We want a gas barbecue for families who cook on a patio and leave it out all year. It should be a lidded grill on a wheeled cart with a side burner, and we'd sell 40,000 a year. One person has to roll it over flat paving, and it must stay put while they cook. I'd like at least 0.22 m² of cooking surface, 800 to 1,050 mm off the ground, with at least two heat zones set separately. The main fire needs 7 kW or more on propane at 30 mbar, and each burner should turn down to half or less. The side burner takes pans up to 230 mm and 6 kg, and its place should serve as worktop when it's off. Lighting is by button, or by match when the battery is flat.

Keep it under 1,550 mm wide and, with the lid up, under 850 deep and 1,800 high. Without the cylinder it may weigh 65 kg. It carries its own 9 kg cylinder: 315 mm across, 450 high, foot ring 230, 24 kg full, and never hotter than 50 °C. People lean on things, so any side surface must hold 100 N at its outer edge without the grill tipping, and the cooking surface 150 N. The lid should lift with one hand, 50 N at most, and stay up by itself. Whatever you cook on, and whatever collects the grease, must come out without tools.

We're a sheet-metal works. Dies are fine at this volume, but nothing can be welded once it's coated, and final assembly is hand tools only. Doors, a warming rack, a bottle opener and the cylinder's strap are a separate job, so just leave fixing points for them.

**Design reasoning**

## What the brief comes down to

Four things shape this grill: a fire above a gas cylinder, a lid that must open within 850 mm of depth, side surfaces loaded at their edges, and hot pieces next to coated ones. The load cases are:

- 100 N at the outer edge of a side shelf
- 150 N in the middle of one grate
- a 24 kg cylinder, taken as 240 N
- a careless shove on the open lid, taken as 100 N rearward at its handle

## Where the cylinder, the flames and the lid go

| Choice | Option | Result |
|---|---|---|
| Cylinder | In its own bay beside the firebox | 1,550 − 650 − 315 leaves 585 mm for both shelves; the side burner's takes 356, so the plain one shrinks to 229 |
| | **Under the firebox** | Fits a 650 mm cart, but needs shielding |
| Main burners | Two | 7 kW ÷ 2 = 3.5 kW each; the taps are rated 3 kW |
| | Four | Works, but adds a tap, burner and electrode that no target asks for |
| | **Three** | 2.6 kW each, three zones |
| Lid travel | 120° | Its roof corner swings back to about 875 mm overall depth |
| | **90°** | 730 mm deep, 1,590 mm high |

The shelves are 356 mm wide. With the tool pegs, the grill is 1,390 mm wide.

## A cart that is its own frame

A tube frame would add members to weld and then need skins. Instead, each 0.8 mm side panel is folded at front and rear into a 24 × 22 mm post. The floor is 1.5 mm sheet with a 50 mm skirt and a welded socket in each corner for a bought 75 mm castor. All four castors swivel, and the front two have a pedal that locks both wheel and swivel. With only the wheels locked, the grill could still shift by up to twice the 16 mm trail.

The cylinder drops through a 346 mm hole onto two crossed straps of 2.5 mm steel. Their legs stand 324 mm apart and centre it. Ribs bring both straps' seats level, so they share the load.

Tipping, with 100 N at a shelf's edge: 100 × (682 − 282) = 40 N·m, against about 555 N × 0.28 m = 155 N·m from the grill's weight. Each shelf hangs on four M6 screws, in pairs 40 mm apart. With the load at an outer corner, one pair takes nearly all of it and its upper screw sees about 100 × 356 ÷ 40 = 890 N, so 2 mm plates back the thin sheet there.

The floor reaches 140 mm behind the cart, into the room under the open lid, and carries the rear castors there. With their wheels chocked and no cylinder aboard, it takes about 555 N × 0.298 m ÷ 1.57 m = 105 N rearward on the open lid's handle to tip the grill. With the castors under the cart's own corners, an estimated 58 N would do it. With a full cylinder, a shove can put 398 N on each rear castor, whose wheel can stand 149 + 16 = 165 mm behind the last screw. That makes 398 × 165 ÷ 625 mm³ ≈ 105 MPa in the floor's skirt, below DC01's yield of at least 140 MPa.

## Keeping the fire away from paint, gas and cylinder

The firebox is an enamelled bowl with two cheeks and a rear wall welded on. It hangs on four screws whose weld nuts hold it 5 mm off the coated head sides. These sides end 26 mm below its rim.

One shield lies 27 mm under the bowl, with air slots only on the side away from the cylinder. A second stands behind the taps, and its skirt laps the first. Slots low and high in the cart let leaked gas and warm air out.

## Gas, flame and lighting

A 0.85 mm jet has 0.567 mm² of area. At 30 mbar propane leaves at about 56 m/s, so 0.567 mm² × 56 m/s × 0.87 × 95 MJ/m³ gives 2.6 kW. Three burners make 7.8 kW.

Each burner is a 20 mm tube with 92 ports of 1.8 mm. It takes air through 48 holes of 2.5 mm, fine enough to keep insects out, ahead of a 12 mm venturi throat. The tap's low port is 0.6 mm. In series with the jet it passes about 45% of full flow by area.

Each burner has its own electrode with a 4 mm gap. For a match, a 20 mm hole passes through each head side and the bowl. The nearest burner is 138 mm in, so a wire holder with a 153 mm shank hangs on the cart.

## Cooking surface and grease

Three cast-iron grates cover 598 × 418 mm, with their tops 921 mm above the floor. Each lies loose in the valleys of a corrugated emitter, which lies loose on the bowl's ledge. With 150 N in mid-span on a single bar, the stress is 150 × 400 ÷ 4 ÷ 223 mm³ ≈ 67 MPa, and eleven bars share it. Even the weakest grade of grey iron, EN-GJL-100, has a tensile strength of at least 100 MPa.

Fat runs to a 30 mm drain and into a tray that slides out forwards.

The side burner's drip pan is bolted in, so a loose ring-shaped dish lies in it and lifts out after the trivet. It is 256 mm across, which catches the drips from a 230 mm pan, yet fits between the trivet's feet and ends short of the strip where the shut side lid rests. Its 150 mm hole leaves the burner and its air holes free, and a step under it centres it in the pan's well. It holds 0.2 litres.

## Two lids

The main lid turns on two pins. Open at 90°, its centre of mass lies behind them and its heels rest on two stops, so it needs no spring. Five slots in its back, about 11,400 mm² together, let the flue gas out.

The side lid shuts flush with the shelf to make worktop. That keeps the wire trivet 2.5 mm below the shelf's top.

## Materials and processes at 40,000 a year

| Pieces | Material | Process and what it asks |
|---|---|---|
| Cart, head sides, shelves | DC01, 0.8 to 1.5 mm | Blank (the ribbed floor is punched on a turret press), fold, powder coat; rivet nuts give threads without welding after coating |
| Tank supports | DC01, 2.5 mm | Rib, pierce and blank in one die, fold, powder coat |
| Firebox bowl, drip pan, grease tray | DC01, 0.8 to 1 mm | Deep draw, pierce afterwards, enamel; large corner radii |
| Cheeks, firebox wall, rails | DC01, 1 mm | Press or fold, weld to the bowl, enamel; threads plugged |
| Control panel, lid skin, side lid | Stainless 430 | Blank, fold; the lid skin is also rolled |
| Emitters | Stainless 430, 0.6 mm | Perforate in the coil, corrugate |
| Burners, handle, trivet | Stainless 304 | Cut and form tube and wire |
| Spill dish | Stainless 304, 0.8 mm | Draw, pierce, turn up the edge of the hole |
| Shields | Galvanised DX51D, 0.6 mm | Blank, fold, rivet |
| Manifold | S235 tube, 16 × 1.2 mm | Bend, pierce, braze barbs, zinc plate |
| Grates | Cast iron | Sand cast with draft, enamel |
| Lid ends, venturis, handle bezels | A380 | Die cast; even walls, draft |
| Knobs and their bezels | PA6-GF30 | Injection mould, cored from behind |

Taps, jets, hoses, regulator, castors, spark module, electrodes, lid gauge and fasteners are bought.

## Order of assembly

1. Weld the sockets to the floor, coat it, then fit castors, straps, side panels and rear panels.
2. Weld and enamel the firebox. Fit electrodes and burners, then screw and rivet the head panels and shields round it.
3. Clamp the taps to the manifold, screw them to the control panel, connect the hoses and leak test on the bench.
4. Join control panel to head and head to cart, then fit the door brace with the spark module.
5. Build the side burner into its shelf, hang both shelves, and connect hose and leads. The hose's joint at the side tap is made here, so it needs its own leak test.
6. Lay in emitters and grates, slide in the tray and pin on the lid.

## Check against the brief

| Target | Verdict |
|---|---|
| Cooking area 0.22 m², 800 to 1,050 mm high | Met: 0.25 m², 921 mm |
| Two heat zones | Met: three |
| Main fire 7 kW | Met by calculation: 7.8 kW |
| Low flame half or less | To be tested on the bought taps: about 45% |
| Pan 230 mm, 6 kg; worktop when off | Size and worktop met; trivet strength to be tested hot |
| Button and match lighting | Provided; to be tested in wind |
| Width, depth, height under 1,550, 850 and 1,800 mm | Met: 1,390, 730 and 1,590 mm; 750 mm deep while a rear wheel points backwards |
| Mass 65 kg | Met: 57 kg |
| Cylinder fits; under 50 °C | Fits; to be tested for temperature, and for the straps' strength if an uneven foot loads only one |
| 100 N at a shelf's edge | Tipping met; sheet round the screws to be tested |
| 150 N on the cooking surface | Grate bars met by calculation; the emitter and ledge under them to be tested hot |
| Lid 50 N, stays up | Stays up; lift estimated at 35 N, to be tested |
| Cooking surfaces and grease out without tools | Met for grates, trivet, grease tray and the side burner's spill dish. What drips within 75 mm of that burner's middle, as from a pan under 150 mm, misses the dish and must be wiped up in place. That part of the target is missed: the well needs a loose insert too, unless the buyer, still to be asked, agrees to wiping. The flame beside the dish is to be tested |
| Rolls, stays put | Staying put met: the front castors' pedals lock wheels and swivels. The castors are rated 4 × 60 kg, against 81 kg with a full cylinder; the push it takes to roll that over flat paving is to be measured |
| Fixing points for later parts | Met for rack, opener, strap and doors. The doors' upper pivots make the control panel's bottom flange 30 mm deep; at 18 mm it would end 2 mm short of their middle |
| No welding after coating; hand tools at final assembly | Met: screws, clips, and rivets and rivet nuts set by hand |
| Left out all year | Corrosion to be tested |

The weak spots, all of them open except the ground clearance, which suits the flat paving asked for:

- **Open lid.** With the rear wheels chocked, an estimated 105 N rearward on the handle tips the grill without a cylinder. That is only 5% more than the 100 N taken for a careless shove, too little to rest on an estimate, and a harder one can still tip it. The rear castors must move further back, for which the 850 mm of depth leaves room, and the sum be redone with a measured centre of mass. The floor's skirt must be recalculated too, as its stress rises with the overhang.
- **Ground clearance.** The screw under the tank straps is 16 mm off the floor, so door sills are out.
- **Cylinder.** The tank straps' legs hold only its lowest 120 mm or so, so the cylinder must not be used without its fastening strap. That strap is a separate job, and has to be ready before the grill is sold.
- **Shields.** Zinc suits about 200 °C and the firebox reaches an estimated 250 °C. Both shields' temperatures must be measured; the one behind the taps comes within about 10 mm of the bowl. A shield that gets hotter than its zinc allows must be made of stainless steel instead.
- **Side burner.** A pan much wider than 260 mm would catch the shelf, and a strong wind can shut the side lid, even over a lit burner. It needs a catch that holds it open until a hand frees it, and that need is missed. Where the catch can grip has to be worked out: only the open lid's lowest 28 mm lie below the worktop, beside the hot pan, and nothing may stand up from the worktop when the lid is shut.

Neither the side lid's catch nor the rear castors' move is in the model yet. Both hold up the grill's release, because people could get hurt.

design.py (build123d, millimetres) builds the pieces and their assembly, and ends with product, the parts list, where each made piece names the folder of its shop programs. Its other words: bodies: what moves as one, the first standing still; joins: how the copies of a body hold; joints: a tree, each at 0 in the pose drawn; after: joints that move first; holds_by: the pair that keeps a setting, or hand, or load; stops: copies that meet at the end of a range; cables: drawn only; order: each copy with the way it comes from, and how far; show: about six seconds of the product at work; comes_out: pulls right out; slack: loose by nature, but captive; carries: the load of its use; yearly: how many are made in a year; spec: the ratings, loads, sizes and flows of such a product. Part 1 of 3:

FILE: design.py
"""Gas barbecue grill: three burners under a lid, a side burner, two shelves, and a cart on castors."""
from collections import namedtuple
from functools import cache, partial
from itertools import pairwise, product as grid
from math import atan, copysign, cos, degrees, pi, radians, sin, tan

from build123d import *


# Sheet and fasteners
T, FIRE_T, THIN_T, BEND_R = 0.8, 1, 0.6, 1  # panels, firebox, shields and what lies in the firebox, inside radius
DECK_T, SHELF_T, SKIN_T, PLATE_T = 1.5, 1, 1, 2  # bottom shelf, side shelves, lid skin, and the plates that back a screw
EDGE, THIN_EDGE, DECK_EDGE, SHELF_EDGE = (BEND_R + t for t in (T, THIN_T, DECK_T, SHELF_T))  # from an outer face to the start of its bend
NUT_HOLE, COATED_HOLE, NUT_HEAD = 9, 9.2, 0.6  # M6 rivet nut, reduced head: its hole in bare sheet, and before powder coating
WELD_NUT, SMALL_WELD_NUT = (6, 11, 5), (4, 9, 3.5)  # DIN 929: thread, across flats, height
WELD_HOLE, SMALL_WELD_HOLE, WELD_COLLAR = 8, 6, 0.6  # DIN 929: the holes that the nuts' collars centre in, and a collar's height
CLEAR_8, CLEAR_6, CLEAR_4, PILOT, RIVET_HOLE = 8.6, 7, 4.6, 3.2, 4.2  # for 8 mm pins and M8; M6; M4 and ST4.2; the thread of ST4.2; 4 mm blind rivets
SPACER_D, SPACER_WALL, SNAP_PLAY = 10, 1.8, 0.4
BOTH = (-1, 1)

# Cart
HALF, FRONT, REAR = 325, -222, 256  # half its width, and the y of its faces
DECK, SKIRT, CART_H = 155, 50, 533  # top and depth of the bottom shelf; height of the side panels
POST, RETURN = 24, 22  # the corner posts, folded from the side panels
CART_Y, CART_Z = (FRONT + REAR) / 2, DECK + NUT_HEAD
INSIDE, FOOT_X = HALF - POST - NUT_HEAD, HALF - POST / 2
DECK_YS, HEAD_YS = (-186, CART_Y, 220), (-150, 185)  # screws at the foot and the top of a side panel
TANK_X, TANK_D, TANK_SCREW = -120, 346, 132  # the well for a 9 kg cylinder
TANK_SCREWS = [(TANK_X + a * TANK_SCREW, CART_Y + b * TANK_SCREW) for a, b in grid(BOTH, BOTH)]
SUPPORT_R, SUPPORT_H, SUPPORT_T = 162, 130, 2.5  # the straps that the cylinder stands on
SUPPORT_RIB, SUPPORT_RIBS, SUPPORT_SEAT = (104, 5.6, 2.5), list(grid((-88, 88), (-9, 9))), 126  # the tops of both straps' ribs lie level, so far down
RIB, RIB_YS, RIB_H = (540, 11, 5), (-191, 212), 2.5
DOOR_STOP, DOOR_STOP_Y = (96, 14, 2), FRONT
DOOR_PIVOTS = [(-FOOT_X, -243), (FOOT_X, -243)]  # holes in the bottom shelf and, above them, in the control panel
VENT, VENT_ZS, SIDE_VENT_PITCH, REAR_VENT_XS = (90, 17), (29, 70), 152, (-210, -70, 70, 210)
REAR_H, REAR_NUT, REAR_NUT_Y = 266, 91, REAR - 12  # two like rear panels, one upside down
REAR_ZS = (DECK + 1 + REAR_H / 2, DECK + 1.5 + 1.5 * REAR_H)
TIE_XS, TIE_Y, TIE_Z = (-250, 250), REAR - RETURN / 2, REAR_ZS[1] + REAR_H / 2 + NUT_HEAD  # screws that tie the head's rear panel to the cart's against sway
GROMMET_AT, GROMMET_HOLE, GROMMET_D = (-119, 390), 80, 94
BRACE_Z, BRACE_H, BRACE_Y, BRACE_ZS = 665, 65, FRONT + 12, (676, 716)
MAGNET, MAGNET_X, MAGNET_Z = (50, 14, 1), 39, 41
MODULE_X, MODULE_Z, MODULE_SCREW = 163, 27, 22  # the spark generator, behind the brace
CHAIN_Y, CHAIN_Z, LINKS, LINK_PITCH = -2, 597, 6, 12
MATCH_WIRE, MATCH_L, MATCH_R, MATCH_HOOK, MATCH_CURL, MATCH_JAW, MATCH_LEAN = 1.6, 153, 4, 210, 195, 23, 2  # the match holder; degrees of its hook, its loop, and as it hangs
WHEEL_D, TRAIL, CASTOR_H, CASTOR_W, CASTOR_T, PEDAL_TILT = 75, 16, 100, 50, 2.5, 15
SOCKET, BOLT_DROP = CASTOR_W + 0.4, 30  # takes the castor's U-bracket
DECK_ENDS = {-1: -REAR, 1: REAR + 140}  # the y of the bottom shelf's edges; it carries the rear castors back under the open lid
CASTOR_YS = {s: y - s * (DECK_T + SOCKET / 2) for s, y in DECK_ENDS.items()}
CASTOR_X, AXLE = HALF - DECK_T - CASTOR_W / 2, (TRAIL, 0, WHEEL_D / 2 - CASTOR_H)

# Head
TOP, APRON, HEAD_Z = 924, 76, CART_Z + CART_H + NUT_HEAD  # working height, depth of the shelves, foot of the head
WRAP = HALF + NUT_HEAD + T  # over the flanges of control panel and rear panel
NOSE, FACE, LEDGE_Y, PANEL_BACK, PANEL_H = -287, -263, -220, -188, 191  # the control panel's folds in y, and its height
HEAD_TOP = TOP - 26  # the coated panels end well under the firebox's hot rim
PANEL_NUTS, BACK_NUTS = ((-200, 745), (-200, 884)), ((221, 745), (221, 884))  # screws of control panel and rear panel
HANG_IN, HANG_DROP, HANG_PITCH = 12, 15, 40  # a shelf is screwed to both panels, close to their folds
HANG_YS, HANG_ZS = (NOSE + HANG_IN, REAR - HANG_IN), (TOP - HANG_DROP, TOP - HANG_DROP - HANG_PITCH)
MATCH_HOLE, MATCH_AT = 20, (37, 800)  # through head side and bowl, for lighting with a match
RAIL_X, RAIL_YS, RAIL_Z = HALF - T - WELD_NUT[2], (-150, 190), 880  # the firebox hangs by four screws, whose nuts hold it off the coated sides
SHIELD_Z, SHIELD_RIVETS = 715, ((-25, 705), (150, 705))  # over the cylinder
SCREEN_Y, SCREEN_RIVETS = -190, ((-152, 768), (-172, 832))  # behind the valves
TRAY, TRAY_H, TRAY_RIM, TRAY_GRIP, TRAY_PLAY, TRAY_DROP = (104, 120), 42, 12, 30, 2, 54
RUNNER_X, RUNNER_YS = 68, (-126, 58)  # the rails reach well ahead of the tray
RUNNER_RIVETS, RUNNER_Z = list(grid((-RUNNER_X - 10, RUNNER_X + 10), (-105, 45))), SHIELD_Z - THIN_T
TRAY_Z = RUNNER_Z - TRAY_DROP + T

# Firebox
RIM, BOWL_Y, BOWL_FLANGE = TOP + FIRE_T, 21, (323.5, -219, 254)
BOWL_TOP, LEDGE = (612, 434, 12), 20  # the step that carries the emitters
BOWL_LOW, BOWL_H, SUMP, BOWL_DRAFT, DRAIN_D = (582, 400, 50), 160, 22, 5, 30
WALL_Y, WALL_H, BEAD, BEAD_ZS, BEAD_H = 250, 173, (546, 4, 1.9), (33, 158), 2
CHEEK_X, CHEEK_STEP, CHEEK_H = 309, 8, 140
CHEEK = ((WALL_Y + FIRE_T, 0, 0), (WALL_Y + FIRE_T, CHEEK_H, 3), (20, CHEEK_H, 60), (-18, 0, 0))  # y, height, corner radius
CHEEK_PAD = ((280, -30, 16), (280, 64, 16), (141, 64, 4), (72, 136, 24), (24, 112, 44), (-7, -30, 16))
CHEEK_HOLES = list(grid((46, 81), (88, 100)))  # for a warming rack
BARS, BAR_PITCH, WAVE = 11, 18.4, 40  # each bar of a grate lies in a valley of its emitter, whose flanks rise at WAVE
GRATE_L, GRATE_H, GRATE_PART = 422, 16, 10  # length, height, parting line
GRATE_RIBS = (-201, -67, 67, 201)
GRATE_XS = [k * (BARS * BAR_PITCH + 0.2) for k in (-1, 0, 1)]
EMITTER_Z = RIM - LEDGE + THIN_EDGE - BEND_R / cos(radians(WAVE))  # where the flanks of a valley would meet

# Gas
BURNER_XS, BURNER_Z = (-177, 0, 177), 796
BURNER_D, BURNER_WALL, BURNER_L, MOUTH_Y, TAIL, TAIL_T = 20, 0.8, 400, -206, 20, 1.7  # a tube with its tail pressed shut, short enough to slide back off its tap
AIR_D, AIR_ATS, AIR_ANGLES = 2.5, (11, 15.5, 20, 24.5), range(0, 180, 30)  # air holes, fine enough to keep insects out; lengths are from the mouth
THROAT_D, THROAT_AT, BELL, DIFFUSER = 12, 38, 10, 28  # the venturi, and its lengths before and behind the throat
PORT_D, PORT_ANGLE, PORTS = 1.8, 70, range(78, 349, 6)  # two rows of flame ports
CROSS_D, CROSS_ANGLES, CROSS_ATS = 1.5, range(-50, 51, 20), (PORTS[0], PORTS[-4])  # ports that lead the flame over the top to the other row
CARRY_AT, TAIL_HOLE = PORTS[-2], BURNER_L - TAIL / 2
BRACKET_Z, BRACKET_SCREW = BURNER_Z - TAIL_T / 2, (12, 18)
INLET, SADDLE, SADDLE_SCREW, NOZZLE, SPINDLE_OUT, PUSH = 34, 26, 13, 64, 26, 3  # the gas taps
LOW_GROOVE = 45  # degrees round a tap's plug from its low-flame port; it ends short of the full-flame port
MANIFOLD_D, MANIFOLD_WALL, MANIFOLD_END, MANIFOLD_LEG, MANIFOLD_R = 16, 1.2, 205, 35, 32
MANIFOLD_Y, MANIFOLD_Z, FEED_D, GAS_WAY = FACE + T + INLET, BURNER_Z - SADDLE, 8, 6
BARB = ((6.65, -8), (6.65, 0), (8, 0), (8, 4), (4, 4), (4, 10), (4.6, 11.5), (4, 16), (4.6, 17.5), (4, 22), (4.6, 23.5), (3.8, 27))  # for 8 mm LPG hose
BARB_BORE, HOSE_D, HOSE_L, HOSE_X, HOSE_LEAN, HOSE_PASS, PASS_HOLE = 5, 14, 400, -258, 25, (-239, 803), 30
BEZEL_D, BEZEL_H, BEZEL_FLOOR = 78, 11, 2
VALVE_SCREWS, BEZEL_SCREWS = ((-15, 0), (15, 0)), ((-9, -13), (9, -13))  # a tap's screws bear on the steel panel, and the bezel has its own
KNOB_D, KNOB_H, KNOB_GRIP, KNOB_LIFT, CLIP_T, CLIP_L = 56, 31, 30, 9, 0.3, 7
SWITCH_X, SWITCH_HOLE, SWITCH_TABS = 290, (20, 30, 2), ((-4, 8), (4, 8))
Electrode = namedtuple("Electrode", "rod up down wire high bend screw")  # ceramic: across, over and under the bracket; wire, its height and reach; place of the screw
MAIN_SPARK, SIDE_SPARK = Electrode(7, 30, 25, 2.5, 42, 6, 15), Electrode(5, 13, 15, 1.5, 19, 12, 12)
SPARK_GAP, SPARK_T, SPARK_PLUG = 4, 1.2, 9  # the gap, the bracket's thickness, the terminal's length
ELECTRODE_X = BURNER_D / 2 + SPARK_GAP + MAIN_SPARK.bend

# Shelves and side burner
SHELF_W, SHELF_LIP = 356, 16
PEG_YS = [-250 + 39 * k for k in range(13)]  # the row of holes in a shelf's end, level with its upper screws
PEG, STOP, STUD_L = ((5, 20), (8, 4)), ((5, 1.5), (7, 5)), 10  # tool peg and lid stop: radius and length of shank and head
SIDE_X, SIDE_Y, SIDE_DROP, WINDOW = WRAP + SHELF_W / 2, -16, 85, (284, 352, 2)
FASCIA_R, FASCIA_SCREW, FASCIA_Y = 57, 41, NOSE + 9
PAN, PAN_RIM, PAN_H, WELL_D, WELL_H = (283, 370, 12), (8, 20), 30, 176, 52
PAN_STUDS = list(grid((-120, 120), (-196, 196)))
WELL_SCREW, WELL_Z = 57, TOP - SHELF_T - T - WELL_H
HEAD_D, HEAD_H, CAP_D, CAP_PORT, CAP_PORTS, CUP_HOLE = 94, 12, 76, 3, range(0, 360, 12), BURNER_D + 0.2  # the burner's head
WELL_ELECTRODE = CAP_D / 2 + SPARK_GAP + SIDE_SPARK.bend
SIDE_TUBE_R, SIDE_TUBE_IN, SIDE_MOUTH = 30, 3, NOSE + T + NOZZLE - 8
FLAP_HALF, FLAP_DROP, FLAP_IN = 140, 10, 15  # the side lid; its hinge lies so far under the shelf and ahead of the window's edge
FLAP_Y, FLAP_OPEN = SIDE_Y + WINDOW[1] / 2 - FLAP_IN, 2 * degrees(atan(FLAP_IN / FLAP_DROP))  # open, it leans back on that edge
ROD_D, ROD_L, ROD_HEAD, ROD_HOLE, CLIP_HOLE = 8, 292, (11, 2), 286.1, 2.2  # the hinge rod
WIRE_D, TRIVET_HALF, TRIVET_H, TRIVET_Y, TRIVET_R, TRIVET_L = 5, 115, 21, 85, 7.5, 200  # as high as the shut lid allows
TRIVET_XS, TRIVET_PIN = range(-100, 101, 40), 8  # the ends of the outer bars reach so far through the pan's floor

# Lid: outlines (y, z, corner radius) are drawn shut, about the pivots
PIVOT_Y, PIVOT_Z, LID_OPEN, STOP_Y, STOP_Z = 226, 1041, 90, 241, 998
LID_BOTTOM, LID_BACK = -110, 35
LID_ROOF = ((-440, LID_BOTTOM, 8), (-428, 30, 260), (-346, 177, 26), (-140, 177, 700), (LID_BACK, 114, 16), (LID_BACK, -19, 26))
LID_NOTCH = ((-104, -19, 10), (-174, 54, 14), (-228, 0, 110), (-242, LID_BOTTOM, 8))
END_X, END_W, END_WALL, END_RIM, END_DRAFT, END_EDGE = 269, 53, 3, 10, 1.3, 5  # the die-cast ends
SKIN_X, SKIN_IN, SKIN_TAIL, TAB_HOLE = 308, 4.2, 34, 11  # the skin lies inside the ends' rims
TABS = ((0, 28), (1, 118), (2, 70), (3, 136))  # which flat of the skin, and how far along it
FLUE, FLUE_XS, FLUE_AT = (100, 24), range(-232, 233, 116), (4, 32)  # slots in the lid's back, above the firebox wall
HANDLE_X, HANDLE_AT, HANDLE_D, HANDLE_WALL, HANDLE_R, HANDLE_H = 198, 54, 35, 1.5, 60, 96
PLUG_D, PLUG_T = HANDLE_D - 2 * HANDLE_WALL - 0.4, 3
ROSE_D, ROSE_FLOOR, HANDLE_PLATE_D, GAUGE_AT = 48, 1.5, 50, 96
BUMPER_AT, BUMPER_H, BUMPER_HOLE = (299, -428), 6, 6
HEEL_AT = STOP_Y - PIVOT_Y + STOP[1][0] - (END_W - END_RIM) * tan(radians(END_DRAFT))  # meets the stop squarely
BUMPER_SEAT = LID_BOTTOM + (BUMPER_AT[0] - END_X) * tan(radians(END_DRAFT))

UP, DOWN = (Align.CENTER, Align.CENTER, Align.MIN), (Align.CENTER, Align.CENTER, Align.MAX)
PLANES = {"X": Plane.YZ, "Y": Plane.XZ, "Z": Plane.XY}
WAYS = {"X": Vector(1, 0, 0), "Y": Vector(0, 1, 0), "Z": Vector(0, 0, 1)}


# Features that many pieces share

def across(axis, at):
    """The plane across an axis, at that coordinate; or a given plane, offset."""
    return PLANES.get(axis, axis).offset(-at if axis == "Y" else at)


def facing(at, way):
    return Location(Plane(at, z_dir=way))


def beside(points, gap):
    """The corners of a line that runs beside the given one, on its left."""
    corners = [Vector(p[:2]) for p in points]
    lefts = [WAYS["Z"].cross(b - a).normalized() for a, b in pairwise(corners)]
    return [p + (m + n) * gap / (1 + m.dot(n)) for p, m, n in zip(corners, lefts[:1] + lefts, lefts + lefts[-1:])]


def fold(axis, span, *points, t=T):
    """Adds bent sheet. The points lie on the face that is outside in the first bend; a third number is a larger inside radius."""
    near = beside(points, 0)
    turns = [copysign(1, (b - a).cross(c - b).Z) for a, b, c in zip(near, near[1:], near[2:])]
    far = beside(points, t * turns[0])
    radii = [p[2] if len(p) > 2 else BEND_R for p in points[1:-1]]
    face = lambda line, outside: [(p.X, p.Y, r) for p, r in zip(line, [0, *[r + t * (turn == outside) for r, turn in zip(radii, turns)], 0])]
    section = across(axis, span[0]) * rounded(face(near, turns[0]) + face(far, -turns[0])[::-1])
    extrude(section, amount=span[1] - span[0], dir=WAYS[axis] if isinstance(axis, str) else axis.z_dir)


def pierce(axis, at, size, *places, reach=2):
    """Cuts holes (a diameter), slots (width, height) or windows (width, height, corner radius) through the sheet there."""
    with BuildSketch(across(axis, at)) as holes:
        with Locations(*places):
            if not isinstance(size, tuple):
                Circle(size / 2)
            elif len(size) == 2:
                SlotOverall(max(size), min(size), rotation=90 * (size[1] > size[0]))
            else:
                RectangleRounded(*size)
    extrude(holes.sketch, amount=reach, both=True, mode=Mode.SUBTRACT)


def emboss(plane, size, height, *places, t=T):
    """Raises ribs with a flat top of that size and walls at 45 degrees."""
    for sunk, mode in ((0, Mode.ADD), (t, Mode.SUBTRACT)):
        with BuildSketch(plane.offset(-sunk)) as foot:
            with Locations(*places):
                RectangleRounded(size[0] + 2 * height, size[1] + 2 * height, size[2] + height)
        extrude(foot.sketch, amount=height, taper=45, mode=mode)


def rounded(corners):
    """A face from corners (x, y, radius)."""
    clockwise = sum(a[0] * b[1] - a[1] * b[0] for a, b in pairwise([*corners, corners[0]])) < 0
    with BuildSketch() as face:
        Polygon(*[c[:2] for c in (corners[::-1] if clockwise else corners)], align=None)
        for x, y, r in corners:
            if r:
                fillet(face.vertices().sort_by_distance((x, y))[0], r)
    return face.sketch


def spin(*corners, mode=Mode.ADD):
    """Revolves corners (radius, z) or (radius, z, fillet) about z."""
    revolve(Plane.XZ * rounded([(*c, 0)[:3] for c in corners]), Axis.Z, mode=mode)


def tube(path, d, wall=0):
    with BuildSketch(Plane(path @ 0, z_dir=path % 0)) as section:
        Circle(d / 2)
        if wall:
            Circle(d / 2 - wall, mode=Mode.SUBTRACT)
    sweep(section.sketch, path)


def level(part, z):
    return part.edges().filter_by(lambda e: abs((e @ 0).Z - z) < 0.01 and abs((e @ 0.5).Z - z) < 0.01)


# Cart

def make_bottom_shelf():
    with BuildPart() as shelf:
        front, back = DECK_ENDS.values()
        fold("Y", (front + DECK_EDGE, back - DECK_EDGE), (-HALF, -SKIRT), (-HALF, 0), (HALF, 0), (HALF, -SKIRT), t=DECK_T)
        fold("X", (DECK_EDGE - HALF, HALF - DECK_EDGE), (front, DECK_EDGE - SKIRT), (front, 0), (back, 0), (back, DECK_EDGE - SKIRT), t=DECK_T)
        for s, y in DECK_ENDS.items():
            fold("X", (SOCKET + 20 - HALF, HALF - SOCKET - 20), (y, -20), (y, -SKIRT), (y - s * 12, -SKIRT), t=DECK_T)
            pierce("X", s * HALF, CLEAR_6, *grid(CASTOR_YS.values(), [-BOLT_DROP]))
        emboss(Plane.XY, RIB, RIB_H, *[(0, y) for y in RIB_YS], t=DECK_T)
        emboss(Plane.XY, DOOR_STOP, RIB_H, (0, DOOR_STOP_Y), t=DECK_T)
        pierce("Z", 0, TANK_D, (TANK_X, CART_Y))
        pierce("Z", 0, COATED_HOLE, *grid((-FOOT_X, FOOT_X), DECK_YS))
        pierce("Z", 0, CLEAR_4, *TANK_SCREWS)
        pierce("Z", 0, 10, (70, -160), (70, 183))  # drains
        pierce("Z", 0, 6, *DOOR_PIVOTS)
    return shelf.part


def make_castor_socket():
    with BuildPart() as socket:
        fold("Z", (DECK_EDGE - SKIRT, -DECK_EDGE - 1), (0, SOCKET + 16), (0, SOCKET), (SOCKET, SOCKET), (SOCKET, 0), (SOCKET + 16, 0))
        for axis in "XY":
            pierce(axis, SOCKET, CLEAR_6, (SOCKET / 2, -BOLT_DROP))
    return socket.part


def make_post_spacer():
    """Welded into a post before coating, it keeps the brace's screw from crushing it."""
    with BuildPart() as sleeve:
        Cylinder(SPACER_D / 2, POST - 2 * T - 0.2, align=UP)
        Hole(SPACER_D / 2 - SPACER_WALL)
    return sleeve.part


def tank_support(depth):
    with BuildPart() as support:
        fold("Y", (-21, 21), (-200, 0), *[(s * SUPPORT_R, z, SUPPORT_T) for s, z in ((-1, 0), (-1, -depth), (1, -depth), (1, 0))], (200, 0), t=SUPPORT_T)
        pierce("Z", 0, CLEAR_4, *[(s * TANK_SCREW * 2 ** 0.5, 0) for s in BOTH], reach=3)
        pierce("Z", -depth, CLEAR_4, (0, 0), reach=3)
        emboss(Plane.XY.offset(-depth), SUPPORT_RIB, depth - SUPPORT_SEAT, *SUPPORT_RIBS, t=SUPPORT_T)
        ends = support.edges().filter_by(Axis.Z).group_by(Axis.X)
        fillet(ends[0] + ends[-1], 5)
    return support.part


def make_upper_tank_support():
    return tank_support(SUPPORT_H - SUPPORT_T)


def make_lower_tank_support():
    return tank_support(SUPPORT_H)

def cart_panel(s):
    """A side of the cart, with its flanges toward s."""
    with BuildPart() as panel:
        fold("Z", (EDGE, CART_H - EDGE), (s * POST, FRONT + RETURN), (s * POST, FRONT), (0, FRONT), (0, REAR), (s * POST, REAR), (s * POST, REAR - RETURN))
        fold("Y", (FRONT + EDGE, REAR - EDGE), (s * (POST - 1), 0), (0, 0), (0, CART_H), (s * (POST - 1), CART_H))
        pierce("X", 0, VENT, *grid([CART_Y + k * SIDE_VENT_PITCH for k in (-1, 0, 1)], [*VENT_ZS, *[CART_H - z for z in VENT_ZS]]))
        pierce("Z", 0, CLEAR_6, *grid([s * POST / 2], DECK_YS))
        pierce("Z", CART_H, CLEAR_6, *grid([s * POST / 2], HEAD_YS))
        pierce("X", s * POST, COATED_HOLE, *[(REAR_NUT_Y, z + k * REAR_NUT - CART_Z) for z in REAR_ZS for k in BOTH])
        pierce("X", 0, CLEAR_6, (BRACE_Y, BRACE_ZS[0] - CART_Z), reach=POST + 1)
        if s > 0:
            pierce("X", 0, GROMMET_HOLE, GROMMET_AT)
            pierce("X", 0, (16, 24, 1), (CART_Y - 198, 317), (CART_Y + 198, 317))  # for the cylinder's strap
            pierce("X", 0, 6, (164, 358), (-138, 288), (-122, 187))
        else:
            pierce("X", 0, 7, *grid((-127, 153), (189, 268)), (-127, 359))
            pierce("X", 0, CLEAR_4, (CHAIN_Y, CHAIN_Z - CART_Z))
    return panel.part


def make_left_cart_panel():
    return cart_panel(1)


def make_right_cart_panel():
    return cart_panel(-1)

def make_cart_rear_panel():
    high = REAR_H / 2
    with BuildPart() as panel:
        fold("Z", (EDGE - high, high - EDGE), (-INSIDE, -RETURN), (-INSIDE, 0), (INSIDE, 0), (INSIDE, -RETURN))
        fold("X", (EDGE - INSIDE, INSIDE - EDGE), (-RETURN, -high), (0, -high), (0, high), (-RETURN, high))
        fold("X", (EDGE + 1 - INSIDE, INSIDE - EDGE - 1), (-10, high), (-RETURN - EDGE, high), (-RETURN - EDGE, high - 8))
        pierce("Z", -high, CLEAR_6, *grid(TIE_XS, [TIE_Y - REAR]))
        pierce("Y", 0, VENT, *grid(REAR_VENT_XS, [z - high for z in VENT_ZS]))
        pierce("Y", 0, 10, *grid(REAR_VENT_XS[1:3], [94 - high]))
        for s in BOTH:
            pierce("X", s * INSIDE, CLEAR_6, *grid([REAR_NUT_Y - REAR], (-REAR_NUT, REAR_NUT)))
            pierce("X", s * INSIDE, (5, 32), (REAR_NUT_Y - REAR, 36))
    return panel.part


def make_door_brace():
    with BuildPart() as brace:
        fold("Z", (EDGE, BRACE_H), (-INSIDE, RETURN), (-INSIDE, 0), (INSIDE, 0), (INSIDE, RETURN))
        fold("X", (EDGE - INSIDE, INSIDE - EDGE), (RETURN, 0), (0, 0), (0, BRACE_H))
        pierce("Y", 0, (60, 36, 2), (-241, 34))
        pierce("Y", 0, MAGNET, (-MAGNET_X, MAGNET_Z), (MAGNET_X, MAGNET_Z))
        pierce("Y", 0, 24, (MODULE_X, MODULE_Z))
        for size, x in (((43, 14, 1), 236), ((7, 6, 1), 258), ((10, 2.5), 204), ((10, 2.5), 270), ((2.5, 10), 270)):  # which way the cell goes in
            pierce("Y", 0, size, (x, MODULE_Z))
        pierce("Z", 0, CLEAR_4, *[(MODULE_X + s * MODULE_SCREW, RETURN / 2) for s in BOTH])
        for s in BOTH:
            pierce("X", s * INSIDE, COATED_HOLE, *[(BRACE_Y - FRONT, z - BRACE_Z) for z in BRACE_ZS])
    return brace.part


def barb_room():
    """Where the mould reaches through the grommet's flange to form its four barbs."""
    with BuildPart() as room:
        with PolarLocations(GROMMET_HOLE / 2 + 0.6, 4):
            with Locations((0, 0, -T - SNAP_PLAY)):
                Box(2.8, 8, 4, align=UP)
    return room.part


def grommet_flange():
    with BuildPart() as flange:
        spin((0, 2), (GROMMET_D / 2, 2, 1), (GROMMET_D / 2, 0), (0, 0))
    return flange.part


def make_grommet():
    r, catch = GROMMET_HOLE / 2 - 0.3, -T - SNAP_PLAY
    with BuildPart() as grommet:
        add(grommet_flange())
        Cone(r - 0.3, r, 16, align=DOWN)
        spin((0, 2), (r - 2.4, 2), (r - 2, -16), (0, -16), mode=Mode.SUBTRACT)
        add(barb_room(), mode=Mode.SUBTRACT)
        barb = Plane.XZ * rounded([(r - 1, catch, 0), (r + 1, catch, 0), (r + 0.95, catch - 1, 0), (r - 1, catch - 7, 0)])
        with PolarLocations(0, 4):
            add(extrude(barb, amount=3, both=True, mode=Mode.PRIVATE))
    return grommet.part


def make_match_holder():
    """Its open hook lifts off the chain; a match wedges in the loop, which narrows to the shank."""
    with BuildPart() as holder:
        with BuildLine(Plane.YZ) as wire:
            CenterArc((0, 0), MATCH_R, -MATCH_HOOK, MATCH_HOOK)
            Line((MATCH_R, 0), (MATCH_R, MATCH_L))
            loop = CenterArc((0, MATCH_L), MATCH_R, 0, MATCH_CURL).edge()
            PolarLine(loop @ 1, MATCH_JAW, MATCH_CURL + 90)
        tube(wire.wire(), MATCH_WIRE)
    return holder.part


# Head

def head_side(s):
    high = HEAD_TOP - HEAD_Z
    raised = lambda places: [(y, z - HEAD_Z) for y, z in places]
    with BuildPart() as side:
        fold("Y", (FRONT + 8, REAR - EDGE), (s * POST, 0), (0, 0), (0, high))
        fold("Z", (EDGE, high), (s * POST, FRONT + RETURN), (s * POST, FRONT), (0, FRONT), (0, 0))
        pierce("Z", 0, COATED_HOLE, *grid([s * POST / 2], HEAD_YS))
        pierce("X", 0, COATED_HOLE, *raised(PANEL_NUTS + BACK_NUTS))
        pierce("X", 0, (4 * HANG_IN, 2 * APRON, 2), (REAR, TOP - HEAD_Z))  # room for the shelf's nuts
        pierce("X", 0, CLEAR_6, *raised([*grid(RAIL_YS, [RAIL_Z]), (BRACE_Y, BRACE_ZS[1])]), reach=POST + 1)
        pierce("X", 0, RIVET_HOLE, *raised(SHIELD_RIVETS + SCREEN_RIVETS))
        pierce("X", 0, (56, 14), *grid(range(-95, 180, 88), range(62, 170, 33)))
        pierce("X", 0, MATCH_HOLE, *raised([MATCH_AT]))
    return side.part


def make_left_head_side():
    return head_side(1)


def make_right_head_side():
    return head_side(-1)


def make_head_rear_panel():
    """Reaches down to the cart and braces the head sideways; only its ears rise to the shelves."""
    low, high = TIE_Z - TOP, HEAD_TOP - TOP
    with BuildPart() as panel:
        fold("Z", (low + EDGE, -EDGE), (-WRAP, -44), (-WRAP, 0), (WRAP, 0), (WRAP, -44))
        pierce("Y", 0, (2 * INSIDE, 2 * (EDGE + 2 - high), 0.8), (0, 0))
        fold("X", (2 - INSIDE, INSIDE - 2), (-RETURN, low), (0, low), (0, high), (-12, high))
        pierce("Y", 0, VENT, *grid(REAR_VENT_XS, range(-195, -54, 35)))
        pierce("Z", low, COATED_HOLE, *grid(TIE_XS, [TIE_Y - REAR]))
        for s in BOTH:
            pierce("X", s * WRAP, CLEAR_6, *[(y - REAR, z - TOP) for y, z in BACK_NUTS])
            pierce("X", s * WRAP, COATED_HOLE, *[(-HANG_IN, z - TOP) for z in HANG_ZS])
    return panel.part


def backing_plate(hole):
    """Stiffens thin sheet from a shelf's two screws right up to the fold."""
    with BuildPart() as plate:
        with BuildSketch():
            RectangleRounded(2 * (HANG_IN - SHELF_EDGE), HANG_PITCH + 2 * HANG_IN, 2)
            with GridLocations(0, HANG_PITCH, 1, 2):
                Circle(hole / 2, mode=Mode.SUBTRACT)
        extrude(amount=PLATE_T)
    return plate.part


def make_nut_plate():
    return backing_plate(NUT_HOLE)


def make_shelf_plate():
    return backing_plate(CLEAR_6)


def make_heat_shield():
    wide, front, back = HALF - T, -110, 230
    with BuildPart() as shield:
        fold("Y", (front + THIN_EDGE, back - THIN_EDGE), (-wide, -20), (-wide, 0), (wide, 0), (wide, -20), t=THIN_T)
        fold("X", (THIN_EDGE - wide, wide - THIN_EDGE), (front, 10), (front, -THIN_T), (back, -THIN_T), (back, 10), t=THIN_T)
        pierce("Z", 0, 60, (0, BOWL_Y))
        pierce("Z", 0, (22, 64), *grid(range(125, 300, 50), (-45, 60, 165)))  # air for the burners; none over the cylinder
        pierce("Z", 0, RIVET_HOLE, *[(x, y + BOWL_Y) for x, y in RUNNER_RIVETS])
        for s in BOTH:
            pierce("X", s * wide, RIVET_HOLE, *[(y, z - SHIELD_Z) for y, z in SHIELD_RIVETS])
    return shield.part


def make_panel_shield():
    wide = HALF - T
    with BuildPart() as shield:
        fold("X", (THIN_EDGE - wide, wide - THIN_EDGE), (0, 90), (0, -50), (100, -68), t=THIN_T)  # its skirt laps the heat shield, over hose and cell
        fold("Z", (-38, 48), (-wide, 48), (-wide, 0), (wide, 0), (wide, 48), t=THIN_T)
        pierce("Y", 0, (52, 40, 14), *[(x + 8, -4) for x in BURNER_XS])
        pierce("Y", 0, AIR_SLOT, *grid(AIR_XS, [SIGHT_Z - BURNER_Z]))
        for s in BOTH:
            pierce("X", s * wide, RIVET_HOLE, *[(y - SCREEN_Y, z - BURNER_Z) for y, z in SCREEN_RIVETS])
    return shield.part


def runner(s):
    stop = TRAY[1] / 2 + TRAY_RIM + T + 0.1
    with BuildPart() as rail:
        fold("Y", RUNNER_YS, (s * 18, 0), (0, 0), (0, -TRAY_DROP, 0.5), (-s * 12, -TRAY_DROP))
        fold("X", sorted((-s * 3, -s * 12)), (0, -TRAY_DROP - T), (stop, -TRAY_DROP - T, 0.5), (stop, 8 - TRAY_DROP))  # stops the tray
        pierce("Z", 0, RIVET_HOLE, *[(x - s * RUNNER_X, y) for x, y in RUNNER_RIVETS if x * s > 0])
    return rail.part


def make_left_tray_rail():
    return runner(-1)


def make_right_tray_rail():
    return runner(1)


def make_control_panel():
    knobs = BURNER_Z - TOP
    with BuildPart() as panel:
        fold("X", (EDGE - WRAP, WRAP - EDGE), (LEDGE_Y, -12), (LEDGE_Y, 0), (NOSE, 0), (NOSE, -APRON), (FACE, -APRON), (FACE, -PANEL_H), (FACE + 30, -PANEL_H))
        for y, span in ((NOSE, (EDGE - APRON, -EDGE)), (FACE, (EDGE - PANEL_H, -APRON - BEND_R - 1))):
            fold("Z", span, (-WRAP, PANEL_BACK), (-WRAP, y), (WRAP, y), (WRAP, PANEL_BACK))
        pierce("Y", FACE, 10, *grid(BURNER_XS, [knobs]))
        pierce("Y", FACE, CLEAR_4, *[(x + u, knobs + v) for x in BURNER_XS for u, v in VALVE_SCREWS + BEZEL_SCREWS])
        pierce("Y", FACE, SWITCH_HOLE, (SWITCH_X, knobs))
        pierce("Y", FACE, (22, 11), *[((a + b) / 2, -92) for a, b in pairwise(BURNER_XS)])  # to see the flames
        pierce("Y", FACE, 7, (-SWITCH_X, -98), (-SWITCH_X, -153))  # for a bottle opener
        pierce("Z", -APRON, (110, 8), *grid(range(-225, 226, 150), [(NOSE + FACE) / 2]))
        pierce("Z", -PANEL_H, 6, *DOOR_PIVOTS)
        pierce("X", -WRAP, (28, 4), *grid([-237], range(-146, -90, 9)))
        pierce("X", WRAP, PASS_HOLE, (HOSE_PASS[0], HOSE_PASS[1] - TOP))
        for s in BOTH:
            pierce("X", s * WRAP, CLEAR_6, *[(y, z - TOP) for y, z in PANEL_NUTS])
            pierce("X", s * WRAP, NUT_HOLE, *[(HANG_YS[0], z - TOP) for z in HANG_ZS])
    return panel.part


# Drawn pieces: each form is the room inside, and the outside when it is grown by the wall

def stamp_form(wall, plate, *steps, sump=0):
    """Steps (mouth, depth, draft, lip radius, foot radius), each sunk into the floor of the one before; the last floor falls to its middle by sump."""
    with BuildPart() as form:
        with Locations((0, 0, wall)):
            Box(*plate, 20, align=DOWN)
        z = wall
        for k, (mouth, depth, draft, lip, foot) in enumerate(steps, 1):
            grow, fall = wall * tan(radians(45 - draft / 2)), sump * (k == len(steps))
            with BuildSketch(Plane.XY.offset(z)):
                if isinstance(mouth, tuple):
                    RectangleRounded(mouth[0] + 2 * grow, mouth[1] + 2 * grow, mouth[2] + grow)
                else:
                    Circle(mouth / 2 + grow)
            extrude(amount=depth + fall, taper=draft)
            fillet(form.faces().filter_by_position(Axis.Z, z - 0.01, z + 0.01).filter_by(Plane.XY)[0].inner_wires()[0].edges(), lip - wall)
            z += depth
            if fall:
                spin((25, z + fall), (360, z), (360, z + 2 * fall), (25, z + 2 * fall), mode=Mode.SUBTRACT)
            fillet(form.edges().filter_by_position(Axis.Z, z - 0.01, z + fall + 0.01).filter_by(lambda e: (e @ 0.5 - Vector(0, 0, z + fall)).length > 26), foot + wall)
    return mirror(form.part, Plane.XY, mode=Mode.PRIVATE)


def draw(form, t, rim):
    """Adds the sheet between a form and the same form grown by t, trimmed to the rim."""
    add(form(t))
    add(form(0), mode=Mode.SUBTRACT)
    extrude(rim, amount=300, both=True, mode=Mode.INTERSECT)


def box_rim(x, y0, y1, r):
    return rounded([(-x, y0, r), (x, y0, r), (x, y1, r), (-x, y1, r)])


def bowl_wall(x, z, s):
    """A place on the inside of the bowl's front (s = -1) or rear wall, facing into the bowl."""
    y = s * (BOWL_LOW[1] / 2 - (RIM - LEDGE - z) * tan(radians(BOWL_DRAFT)))
    return Plane((x, y, z - RIM), x_dir=(1, 0, 0), z_dir=(0, -s * cos(radians(BOWL_DRAFT)), sin(radians(BOWL_DRAFT))))


@cache
def bowl_form(wall):
    return stamp_form(wall, (760, 580), (BOWL_TOP, LEDGE, 2, 3, 3), (BOWL_LOW, BOWL_H - LEDGE, BOWL_DRAFT, 5, 15), sump=SUMP)


AIR_SLOT, AIR_XS, SIGHT_Z = (40, 14), (-118, -59, 59, 118), 823  # air for the flames; the front slots lie between the sight holes and the flames
BURNER_SLOT = (24, 36)  # lets a burner tilt and lift out
BOWL_SLOTS = [(-1, BURNER_SLOT, list(grid(BURNER_XS, [BURNER_Z - RIM]))), (-1, AIR_SLOT, list(grid(AIR_XS, [SIGHT_Z - RIM]))), (1, AIR_SLOT, list(grid(AIR_XS, (-129, -107, -85))))]
BOWL_MATCH = (MATCH_AT[0] - BOWL_Y, MATCH_AT[1] - RIM)
BOWL_HOLES = [(d, bowl_wall(x + aside, BURNER_Z, -1)) for x in BURNER_XS for d, aside in ((MAIN_SPARK.rod + 1, ELECTRODE_X), (SMALL_WELD_HOLE, ELECTRODE_X + MAIN_SPARK.screw))]
BOWL_HOLES += [(CLEAR_4, bowl_wall(x + s * BRACKET_SCREW[0], BRACKET_Z + BRACKET_SCREW[1], 1)) for x, s in grid(BURNER_XS, BOTH)]


def make_firebox_bowl():
    with BuildPart() as bowl:
        draw(bowl_form, FIRE_T, box_rim(BOWL_FLANGE[0], BOWL_FLANGE[1] - BOWL_Y, BOWL_FLANGE[2] - BOWL_Y, 3))
        for s, size, places in BOWL_SLOTS:
            pierce("Y", s * BOWL_LOW[1] / 2, size, *places, reach=20)
        pierce("X", 0, MATCH_HOLE, BOWL_MATCH, reach=BOWL_LOW[0] / 2)
        for d, wall in BOWL_HOLES:
            pierce(wall, 0, d, (0, 0))
        pierce("Z", -BOWL_H - SUMP, DRAIN_D, (0, 0))
    return bowl.part


@cache
def tray_form(wall):
    return stamp_form(wall, (200, 280), ((*TRAY, 18), TRAY_H, 6, 3, 6))


def make_grease_tray():
    long = TRAY[1] / 2 + TRAY_RIM
    with BuildPart() as tray:
        draw(tray_form, T, box_rim(RUNNER_X - TRAY_PLAY, -long - TRAY_GRIP, long, 7))
    return tray.part


@cache
def pan_form(wall):
    return stamp_form(wall, (400, 480), (PAN, PAN_H, 0, 3, 4), (WELL_D, WELL_H - PAN_H, 30, 5, 5))


PAN_HOLES = [(HEAD_D + 3, [(0, 0)], WELL_H), (SIDE_SPARK.rod + 1, [(0, WELL_ELECTRODE)], WELL_H),
             (CLEAR_4, [(-WELL_SCREW, 0), (WELL_SCREW, 0), (0, WELL_ELECTRODE + SIDE_SPARK.screw)], WELL_H),
             (7, [(61 * cos(radians(a)), 61 * sin(radians(a))) for a in range(0, 360, 15) if a % 180 and abs(a - 90) > 15], WELL_H),
             (WIRE_D + 2, list(grid((TRIVET_XS[0], TRIVET_XS[-1]), (-TRIVET_L / 2, TRIVET_L / 2))), PAN_H), (CLEAR_8, PAN_STUDS, 0)]
PAN_PIVOT = (FLAP_Y - SIDE_Y, SHELF_T - FLAP_DROP)


def make_drip_pan():
    with BuildPart() as pan:
        draw(pan_form, T, box_rim(PAN[0] / 2 + PAN_RIM[0], -PAN[1] / 2 - PAN_RIM[1], PAN[1] / 2 + PAN_RIM[1], 12))
        for d, places, depth in PAN_HOLES:
            pierce("Z", -depth, d, *places)
        for s in BOTH:
            pierce("X", s * PAN[0] / 2, CLEAR_8, PAN_PIVOT)
    return pan.part


def make_spill_dish():
    """Lies loose in the drip pan, between the trivet's feet; its step centres it in the well."""
    hole, step, wall, rim = 75, 85, 121, 128  # radii
    with BuildPart() as dish:
        spin((hole, 8), (hole, -4, EDGE), (step, -4, EDGE), (step, 0, BEND_R), (wall, 0, EDGE), (wall, 12, BEND_R), (rim, 12),
             (rim, 12 + T), (wall - T, 12 + T, EDGE), (wall - T, T, BEND_R), (step - T, T, EDGE), (step - T, T - 4, BEND_R), (hole + T, T - 4, BEND_R), (hole + T, 8))
    return dish.part


@cache
def head_form(wall):
    return stamp_form(wall, (140, 140), (CAP_D - 2 * T, HEAD_H - T, 0, 2.8, 2))


def burner_dish():
    draw(head_form, T, Face(Wire.make_circle(HEAD_D / 2)))


def make_burner_cup():
    with BuildPart() as cup:
        burner_dish()
        pierce("Z", -HEAD_H, CUP_HOLE, (0, 0))
    return cup.part


def make_burner_cap():
    with BuildPart() as cap:
        burner_dish()
        with Locations(*[Location((0, 0, -HEAD_H / 2), (0, 0, a)) * Location((30, 0, 0), (0, 90, 0)) for a in CAP_PORTS]):
            Cylinder(CAP_PORT / 2, 12, align=UP, mode=Mode.SUBTRACT)
    return cap.part


@cache
def cheek_form(wall):
    """The raised pad of the right cheek; z is outward."""
    grow = (wall - FIRE_T) * tan(radians(22.5))
    with BuildPart() as form:
        with Locations((130, 60, wall)):
            Box(400, 260, 20, align=DOWN)
        with BuildSketch(Plane.XY.offset(wall)):
            add(rounded(CHEEK_PAD))
            if grow:
                offset(amount=grow)
        extrude(amount=CHEEK_STEP, taper=45)
        fillet(form.faces().filter_by(Plane.XY).sort_by(Axis.Z)[1].inner_wires()[0].edges(), 3 - wall)
        fillet(level(form, wall + CHEEK_STEP), 2 + wall)
    return form.part


CHEEK_PIERCED = [(4, CHEEK_HOLES, CHEEK_STEP), (CLEAR_8, [(PIVOT_Y, PIVOT_Z - RIM)], 0), (CLEAR_6, [(STOP_Y, STOP_Z - RIM)], 0)]


def make_right_cheek():
    with BuildPart() as cheek:
        draw(cheek_form, FIRE_T, rounded(CHEEK))
        for d, places, z in CHEEK_PIERCED:
            pierce("Z", z, d, *places)
    return cheek.part


def make_left_cheek():
    return mirror(make_right_cheek(), Plane.XY)

# Firebox

def make_firebox_wall():
    with BuildPart() as wall:
        fold("Z", (0, CHEEK_H), (-CHEEK_X, -17), (-CHEEK_X, FIRE_T), (CHEEK_X, FIRE_T), (CHEEK_X, -17), t=FIRE_T)
        Box(2 * (CHEEK_X - BEND_R - FIRE_T), FIRE_T, WALL_H - 1, align=(Align.CENTER, Align.MIN, Align.MIN))
        for span in ((-270, -4), (4, 270)):
            fold("X", span, (FIRE_T, CHEEK_H), (FIRE_T, WALL_H), (-7, WALL_H + 12), t=FIRE_T)
        for span in ((BEND_R + FIRE_T - CHEEK_X, -278), (278, CHEEK_X - BEND_R - FIRE_T)):
            fold("X", span, (FIRE_T, CHEEK_H), (FIRE_T, WALL_H + 1), (-14, WALL_H + 1), t=FIRE_T)
        pierce("Z", WALL_H, 4, (-291, -6), (291, -6))
        emboss(Plane.XZ, BEAD, BEAD_H, *[(0, z) for z in BEAD_ZS], t=FIRE_T)
        for s in BOTH:
            pierce("X", s * CHEEK_X, CLEAR_6, (STOP_Y - WALL_Y, STOP_Z - RIM))
    return wall.part


def make_firebox_rail():
    middle = sum(RAIL_YS) / 2
    with BuildPart() as rail:
        fold("Y", (RAIL_YS[0] - middle - 25, RAIL_YS[1] - middle + 25), (-10, 0), (0, 0), (0, RAIL_Z - TOP - 14), t=FIRE_T)
        pierce("X", 0, WELD_HOLE, *[(y - middle, RAIL_Z - TOP) for y in RAIL_YS])
    return rail.part


def air_holes(mouth):
    """Pierces a burner tube that runs along +y from mouth."""
    with Locations(*[mouth * Location((0, at, 0), (0, angle, 0)) for at, angle in grid(AIR_ATS, AIR_ANGLES)]):
        Cylinder(AIR_D / 2, BURNER_D + 2, mode=Mode.SUBTRACT)


def make_venturi():
    r, band, slope = BURNER_D / 2 - BURNER_WALL, 3, tan(radians(1))
    ends = [(r - (abs(z) - band) * slope, z) for z in (BELL, -DIFFUSER)]
    lips = [(x - 1.1, z) for x, z in ends]
    with BuildPart() as venturi:
        spin((THROAT_D / 2, 0), (THROAT_D / 2 + 0.3, BELL / 2, 12), lips[0], ends[0], (r, band), (r, -band), ends[1], lips[1])
    return venturi.part

def make_burner():
    r, wide, neck = BURNER_D / 2, pi * (BURNER_D - BURNER_WALL) / 2 + BURNER_WALL, BURNER_L - TAIL - 1.2 * BURNER_D
    with BuildPart() as burner:
        for wall, part, mode in ((0, 1, Mode.ADD), (BURNER_WALL, 0.98, Mode.SUBTRACT)):
            with BuildSketch(across("Y", 0)):
                Circle(r - wall)
            extrude(amount=-neck, mode=mode)
            with BuildSketch(across("Y", neck)):  # from round to pressed shut
                Circle(r - wall)
            with BuildSketch(across("Y", neck + part * 1.2 * BURNER_D)):
                SlotOverall(BURNER_D + part * (wide - BURNER_D) - 2 * wall, BURNER_D - part * (BURNER_D - TAIL_T) - 2 * wall)
            loft(mode=mode)
        with BuildSketch(across("Y", BURNER_L - TAIL)):
            SlotOverall(wide, TAIL_T)
        extrude(amount=-TAIL)
        air_holes(Pos())
        for d, angles, ats in ((PORT_D, (-PORT_ANGLE, PORT_ANGLE), PORTS), (CROSS_D, CROSS_ANGLES, CROSS_ATS)):
            for angle in angles:
                pierce(Plane.XY.rotated((0, angle, 0)), r, d, *grid([0], ats))
        pierce("Z", 0, CLEAR_4, (0, TAIL_HOLE))
    return burner.part


BRACKET_Y = bowl_wall(0, BRACKET_Z, 1).origin.Y + BOWL_Y


def make_burner_brace():
    with BuildPart() as brace:
        fold("X", (-20, 20), (-36, -T), (-T * tan(radians(BOWL_DRAFT)), -T), (40 * tan(radians(BOWL_DRAFT)), 40))
        pierce("Z", 0, SMALL_WELD_HOLE, (0, MOUTH_Y + TAIL_HOLE - BRACKET_Y))
        pierce(Plane.XZ.rotated((-BOWL_DRAFT, 0, 0)), 0, CLEAR_4, *[(s * BRACKET_SCREW[0], BRACKET_SCREW[1] / cos(radians(BOWL_DRAFT))) for s in BOTH])
    return brace.part


def make_carry_over():
    """Channels pass the flame from burner to burner; an arm over each one reaches back to its tail screw."""
    tail, drop = TAIL_HOLE - CARRY_AT, (TAIL_T - BURNER_D) / 2 + THIN_T
    with BuildPart() as channel:
        Box(BURNER_XS[-1] - BURNER_XS[0] + 14, 18 - 2 * THIN_EDGE, THIN_T, align=UP)
        for a, b in pairwise(BURNER_XS):
            fold("X", (a + 11, b - 11), (-9, -8), (-9, THIN_T), (9, THIN_T), (9, -8), t=THIN_T)
        for x in BURNER_XS:
            fold("X", (x - 7, x + 7), (0, THIN_T), (tail - 20, THIN_T), (tail - 9, drop), (tail + 8, drop), t=THIN_T)
        pierce("Z", drop, CLEAR_4, *grid(BURNER_XS, [tail]))
    return channel.part


def make_emitter():
    rise, half = BAR_PITCH / 2 * tan(radians(WAVE)), BARS * BAR_PITCH / 2
    wave = [(k * BAR_PITCH / 2 - half, rise * (1 - k % 2) - THIN_T / cos(radians(WAVE))) for k in range(2 * BARS + 1)]
    ends = [(s * (half - 1.5), wave[0][1] - 1.5 * tan(radians(WAVE))) for s in BOTH]
    with BuildPart() as emitter:
        fold("Y", (-GRATE_L / 2, GRATE_L / 2), ends[0], *wave[1:-1], ends[1], t=THIN_T)
        for k, ((x0, z0), (x1, z1)) in enumerate(pairwise(wave[1:-1])):
            flank = Plane(((x0 + x1) / 2, 0, (z0 + z1) / 2), x_dir=(0, 1, 0), z_dir=(z0 - z1, 0, x1 - x0))
            pierce(flank, 0, (56, 2), *grid(range(-160, 161, 80), [copysign(2.3, z0 - z1)]), reach=1)  # near the crest, clear of the grate's bar and the fat
    return emitter.part


def make_grate():  # lies loose on its emitter
    slope, half = tan(radians(WAVE)), (BARS - 1) * BAR_PITCH / 2
    bar = [(1.5, 1.5 * slope), (3, 3 * slope), (4.6, GRATE_PART), (3.2, GRATE_H)]
    rib = [(3, GRATE_PART - 1.5), (4.5, GRATE_PART), (3.2, GRATE_H - 1)]
    whole = lambda side: rounded([(x, z, 0) for x, z in side] + [(-x, z, 0) for x, z in side[::-1]])
    end = GRATE_L / 2 - 2
    with BuildPart() as grate:
        with BuildSketch(Plane.XZ):
            with GridLocations(BAR_PITCH, 0, BARS, 1):
                add(whole(bar))
        extrude(amount=end, both=True)
        with BuildSketch(Plane.YZ):
            with Locations(*grid(GRATE_RIBS, [0])):
                add(whole(rib))
        extrude(amount=half, both=True)
        with BuildSketch(Plane.XY.offset(GRATE_H)):  # the bars rise at the rear and keep food from rolling off
            with Locations((0, end - 9)):
                with GridLocations(BAR_PITCH, 0, BARS, 1):
                    RectangleRounded(6.2, 15, 2.5)
        extrude(amount=4, taper=14)
        with BuildSketch(Plane.YZ):  # draft on the ends
            Polygon((end, GRATE_PART), (end - 1.5, 24), (1.5 - end, 24), (-end, GRATE_PART), (1 - end, 0), (end - 1, 0), align=None)
        extrude(amount=half + 10, both=True, mode=Mode.INTERSECT)
    return grate.part


# Gas train

HOSE_WAY = Vector(0, sin(radians(HOSE_LEAN)), -cos(radians(HOSE_LEAN)))
LEG_END = Vector(HOSE_X, 0, 0) + HOSE_WAY * (MANIFOLD_R + MANIFOLD_LEG)


def make_manifold():
    with BuildPart() as manifold:
        with BuildLine() as path:
            FilletPolyline((MANIFOLD_END, 0, 0), (HOSE_X, 0, 0), LEG_END, radius=MANIFOLD_R)
        tube(path.wire(), MANIFOLD_D, MANIFOLD_WALL)
        pierce("Z", MANIFOLD_D / 2, FEED_D, *grid(BURNER_XS, [0]), reach=4)
    return manifold.part


def make_hose_barb():
    with BuildPart() as barb:
        spin((BARB_BORE / 2, BARB[0][1]), *BARB, (BARB_BORE / 2, BARB[-1][1]))
    return barb.part


def bezel_body():
    r = BEZEL_D / 2
    with BuildPart() as body:
        spin((0, 0), (r, 0), (r - 0.2, 6, 1), (r - 4, BEZEL_H, 1), (KNOB_D / 2 + 2.2, BEZEL_H, 1), (KNOB_D / 2 + 1.6, BEZEL_FLOOR, 1), (0, BEZEL_FLOOR))
        with BuildSketch(Plane.XY.offset(BEZEL_H)):  # ticks: off, full and low flame
            with PolarLocations(r - 6.4, 3, 90, 270):
                Rectangle(3, 1.4)
        extrude(amount=-0.4, mode=Mode.SUBTRACT)
    return body.part


def make_knob_bezel():
    r = BEZEL_D / 2
    with BuildPart() as bezel:
        add(bezel_body())
        spin((r - 2, 0), (r - 2.2, 5.4), (r - 5, BEZEL_H - 2), (KNOB_D / 2 + 4.1, BEZEL_H - 2), (KNOB_D / 2 + 3.6, 0), mode=Mode.SUBTRACT)
        pierce("Z", 1, 14, (0, 0))
        pierce("Z", 1, 9, *VALVE_SCREWS)  # clears the heads of the tap's screws
        pierce("Z", 1, CLEAR_4, *BEZEL_SCREWS)
    return bezel.part


def knob_body(wall=0):
    r, grip = KNOB_D / 2 - wall, KNOB_GRIP / 2 - wall
    with BuildPart() as body:
        spin((0, 0), (r, 0), (r - 0.02, 1.5), (r - 3, KNOB_H - wall, 2.5 - wall), (0, KNOB_H - wall))
        for s in BOTH:  # the hollows for finger and thumb
            with BuildSketch(Plane.XZ):
                add(rounded([(s * 40, 4 - wall, 0), (s * (grip + 2.5), 6 - wall, 4 + wall), (s * grip, KNOB_H + 1, 0), (s * 40, KNOB_H + 1, 0)]))
            extrude(amount=40, both=True, mode=Mode.SUBTRACT)
        if not wall:
            with Locations((0, 19, KNOB_H)):  # the pointer
                Box(2.5, 7, 1, mode=Mode.SUBTRACT)
    return body.part


def spindle_section(grow=0):
    """The 6 mm spindle of a gas tap, with its 4.6 flat."""
    with BuildSketch() as section:
        Circle(3 + grow)
        with Locations((0, 1.6 + grow)):
            Rectangle(12, 4, align=(Align.CENTER, Align.MIN), mode=Mode.SUBTRACT)
    return section.sketch


def make_knob():
    seat = SPINDLE_OUT - T - KNOB_LIFT
    with BuildPart() as knob:
        add(knob_body())
        add(knob_body(2), mode=Mode.SUBTRACT)
        extrude(spindle_section(2.1), amount=KNOB_H - 1, taper=-0.6)
        extrude(Plane.XY.offset(seat) * spindle_section(CLIP_T), amount=-CLIP_L, mode=Mode.SUBTRACT)  # takes the spring clip
        extrude(Plane.XY.offset(seat - CLIP_L) * spindle_section(CLIP_T), amount=CLIP_L - seat, taper=-0.6, mode=Mode.SUBTRACT)
        extrude(Plane.XY.offset(seat) * spindle_section(-0.5), amount=KNOB_H - 2 - seat, taper=0.6, mode=Mode.SUBTRACT)
    return knob.part
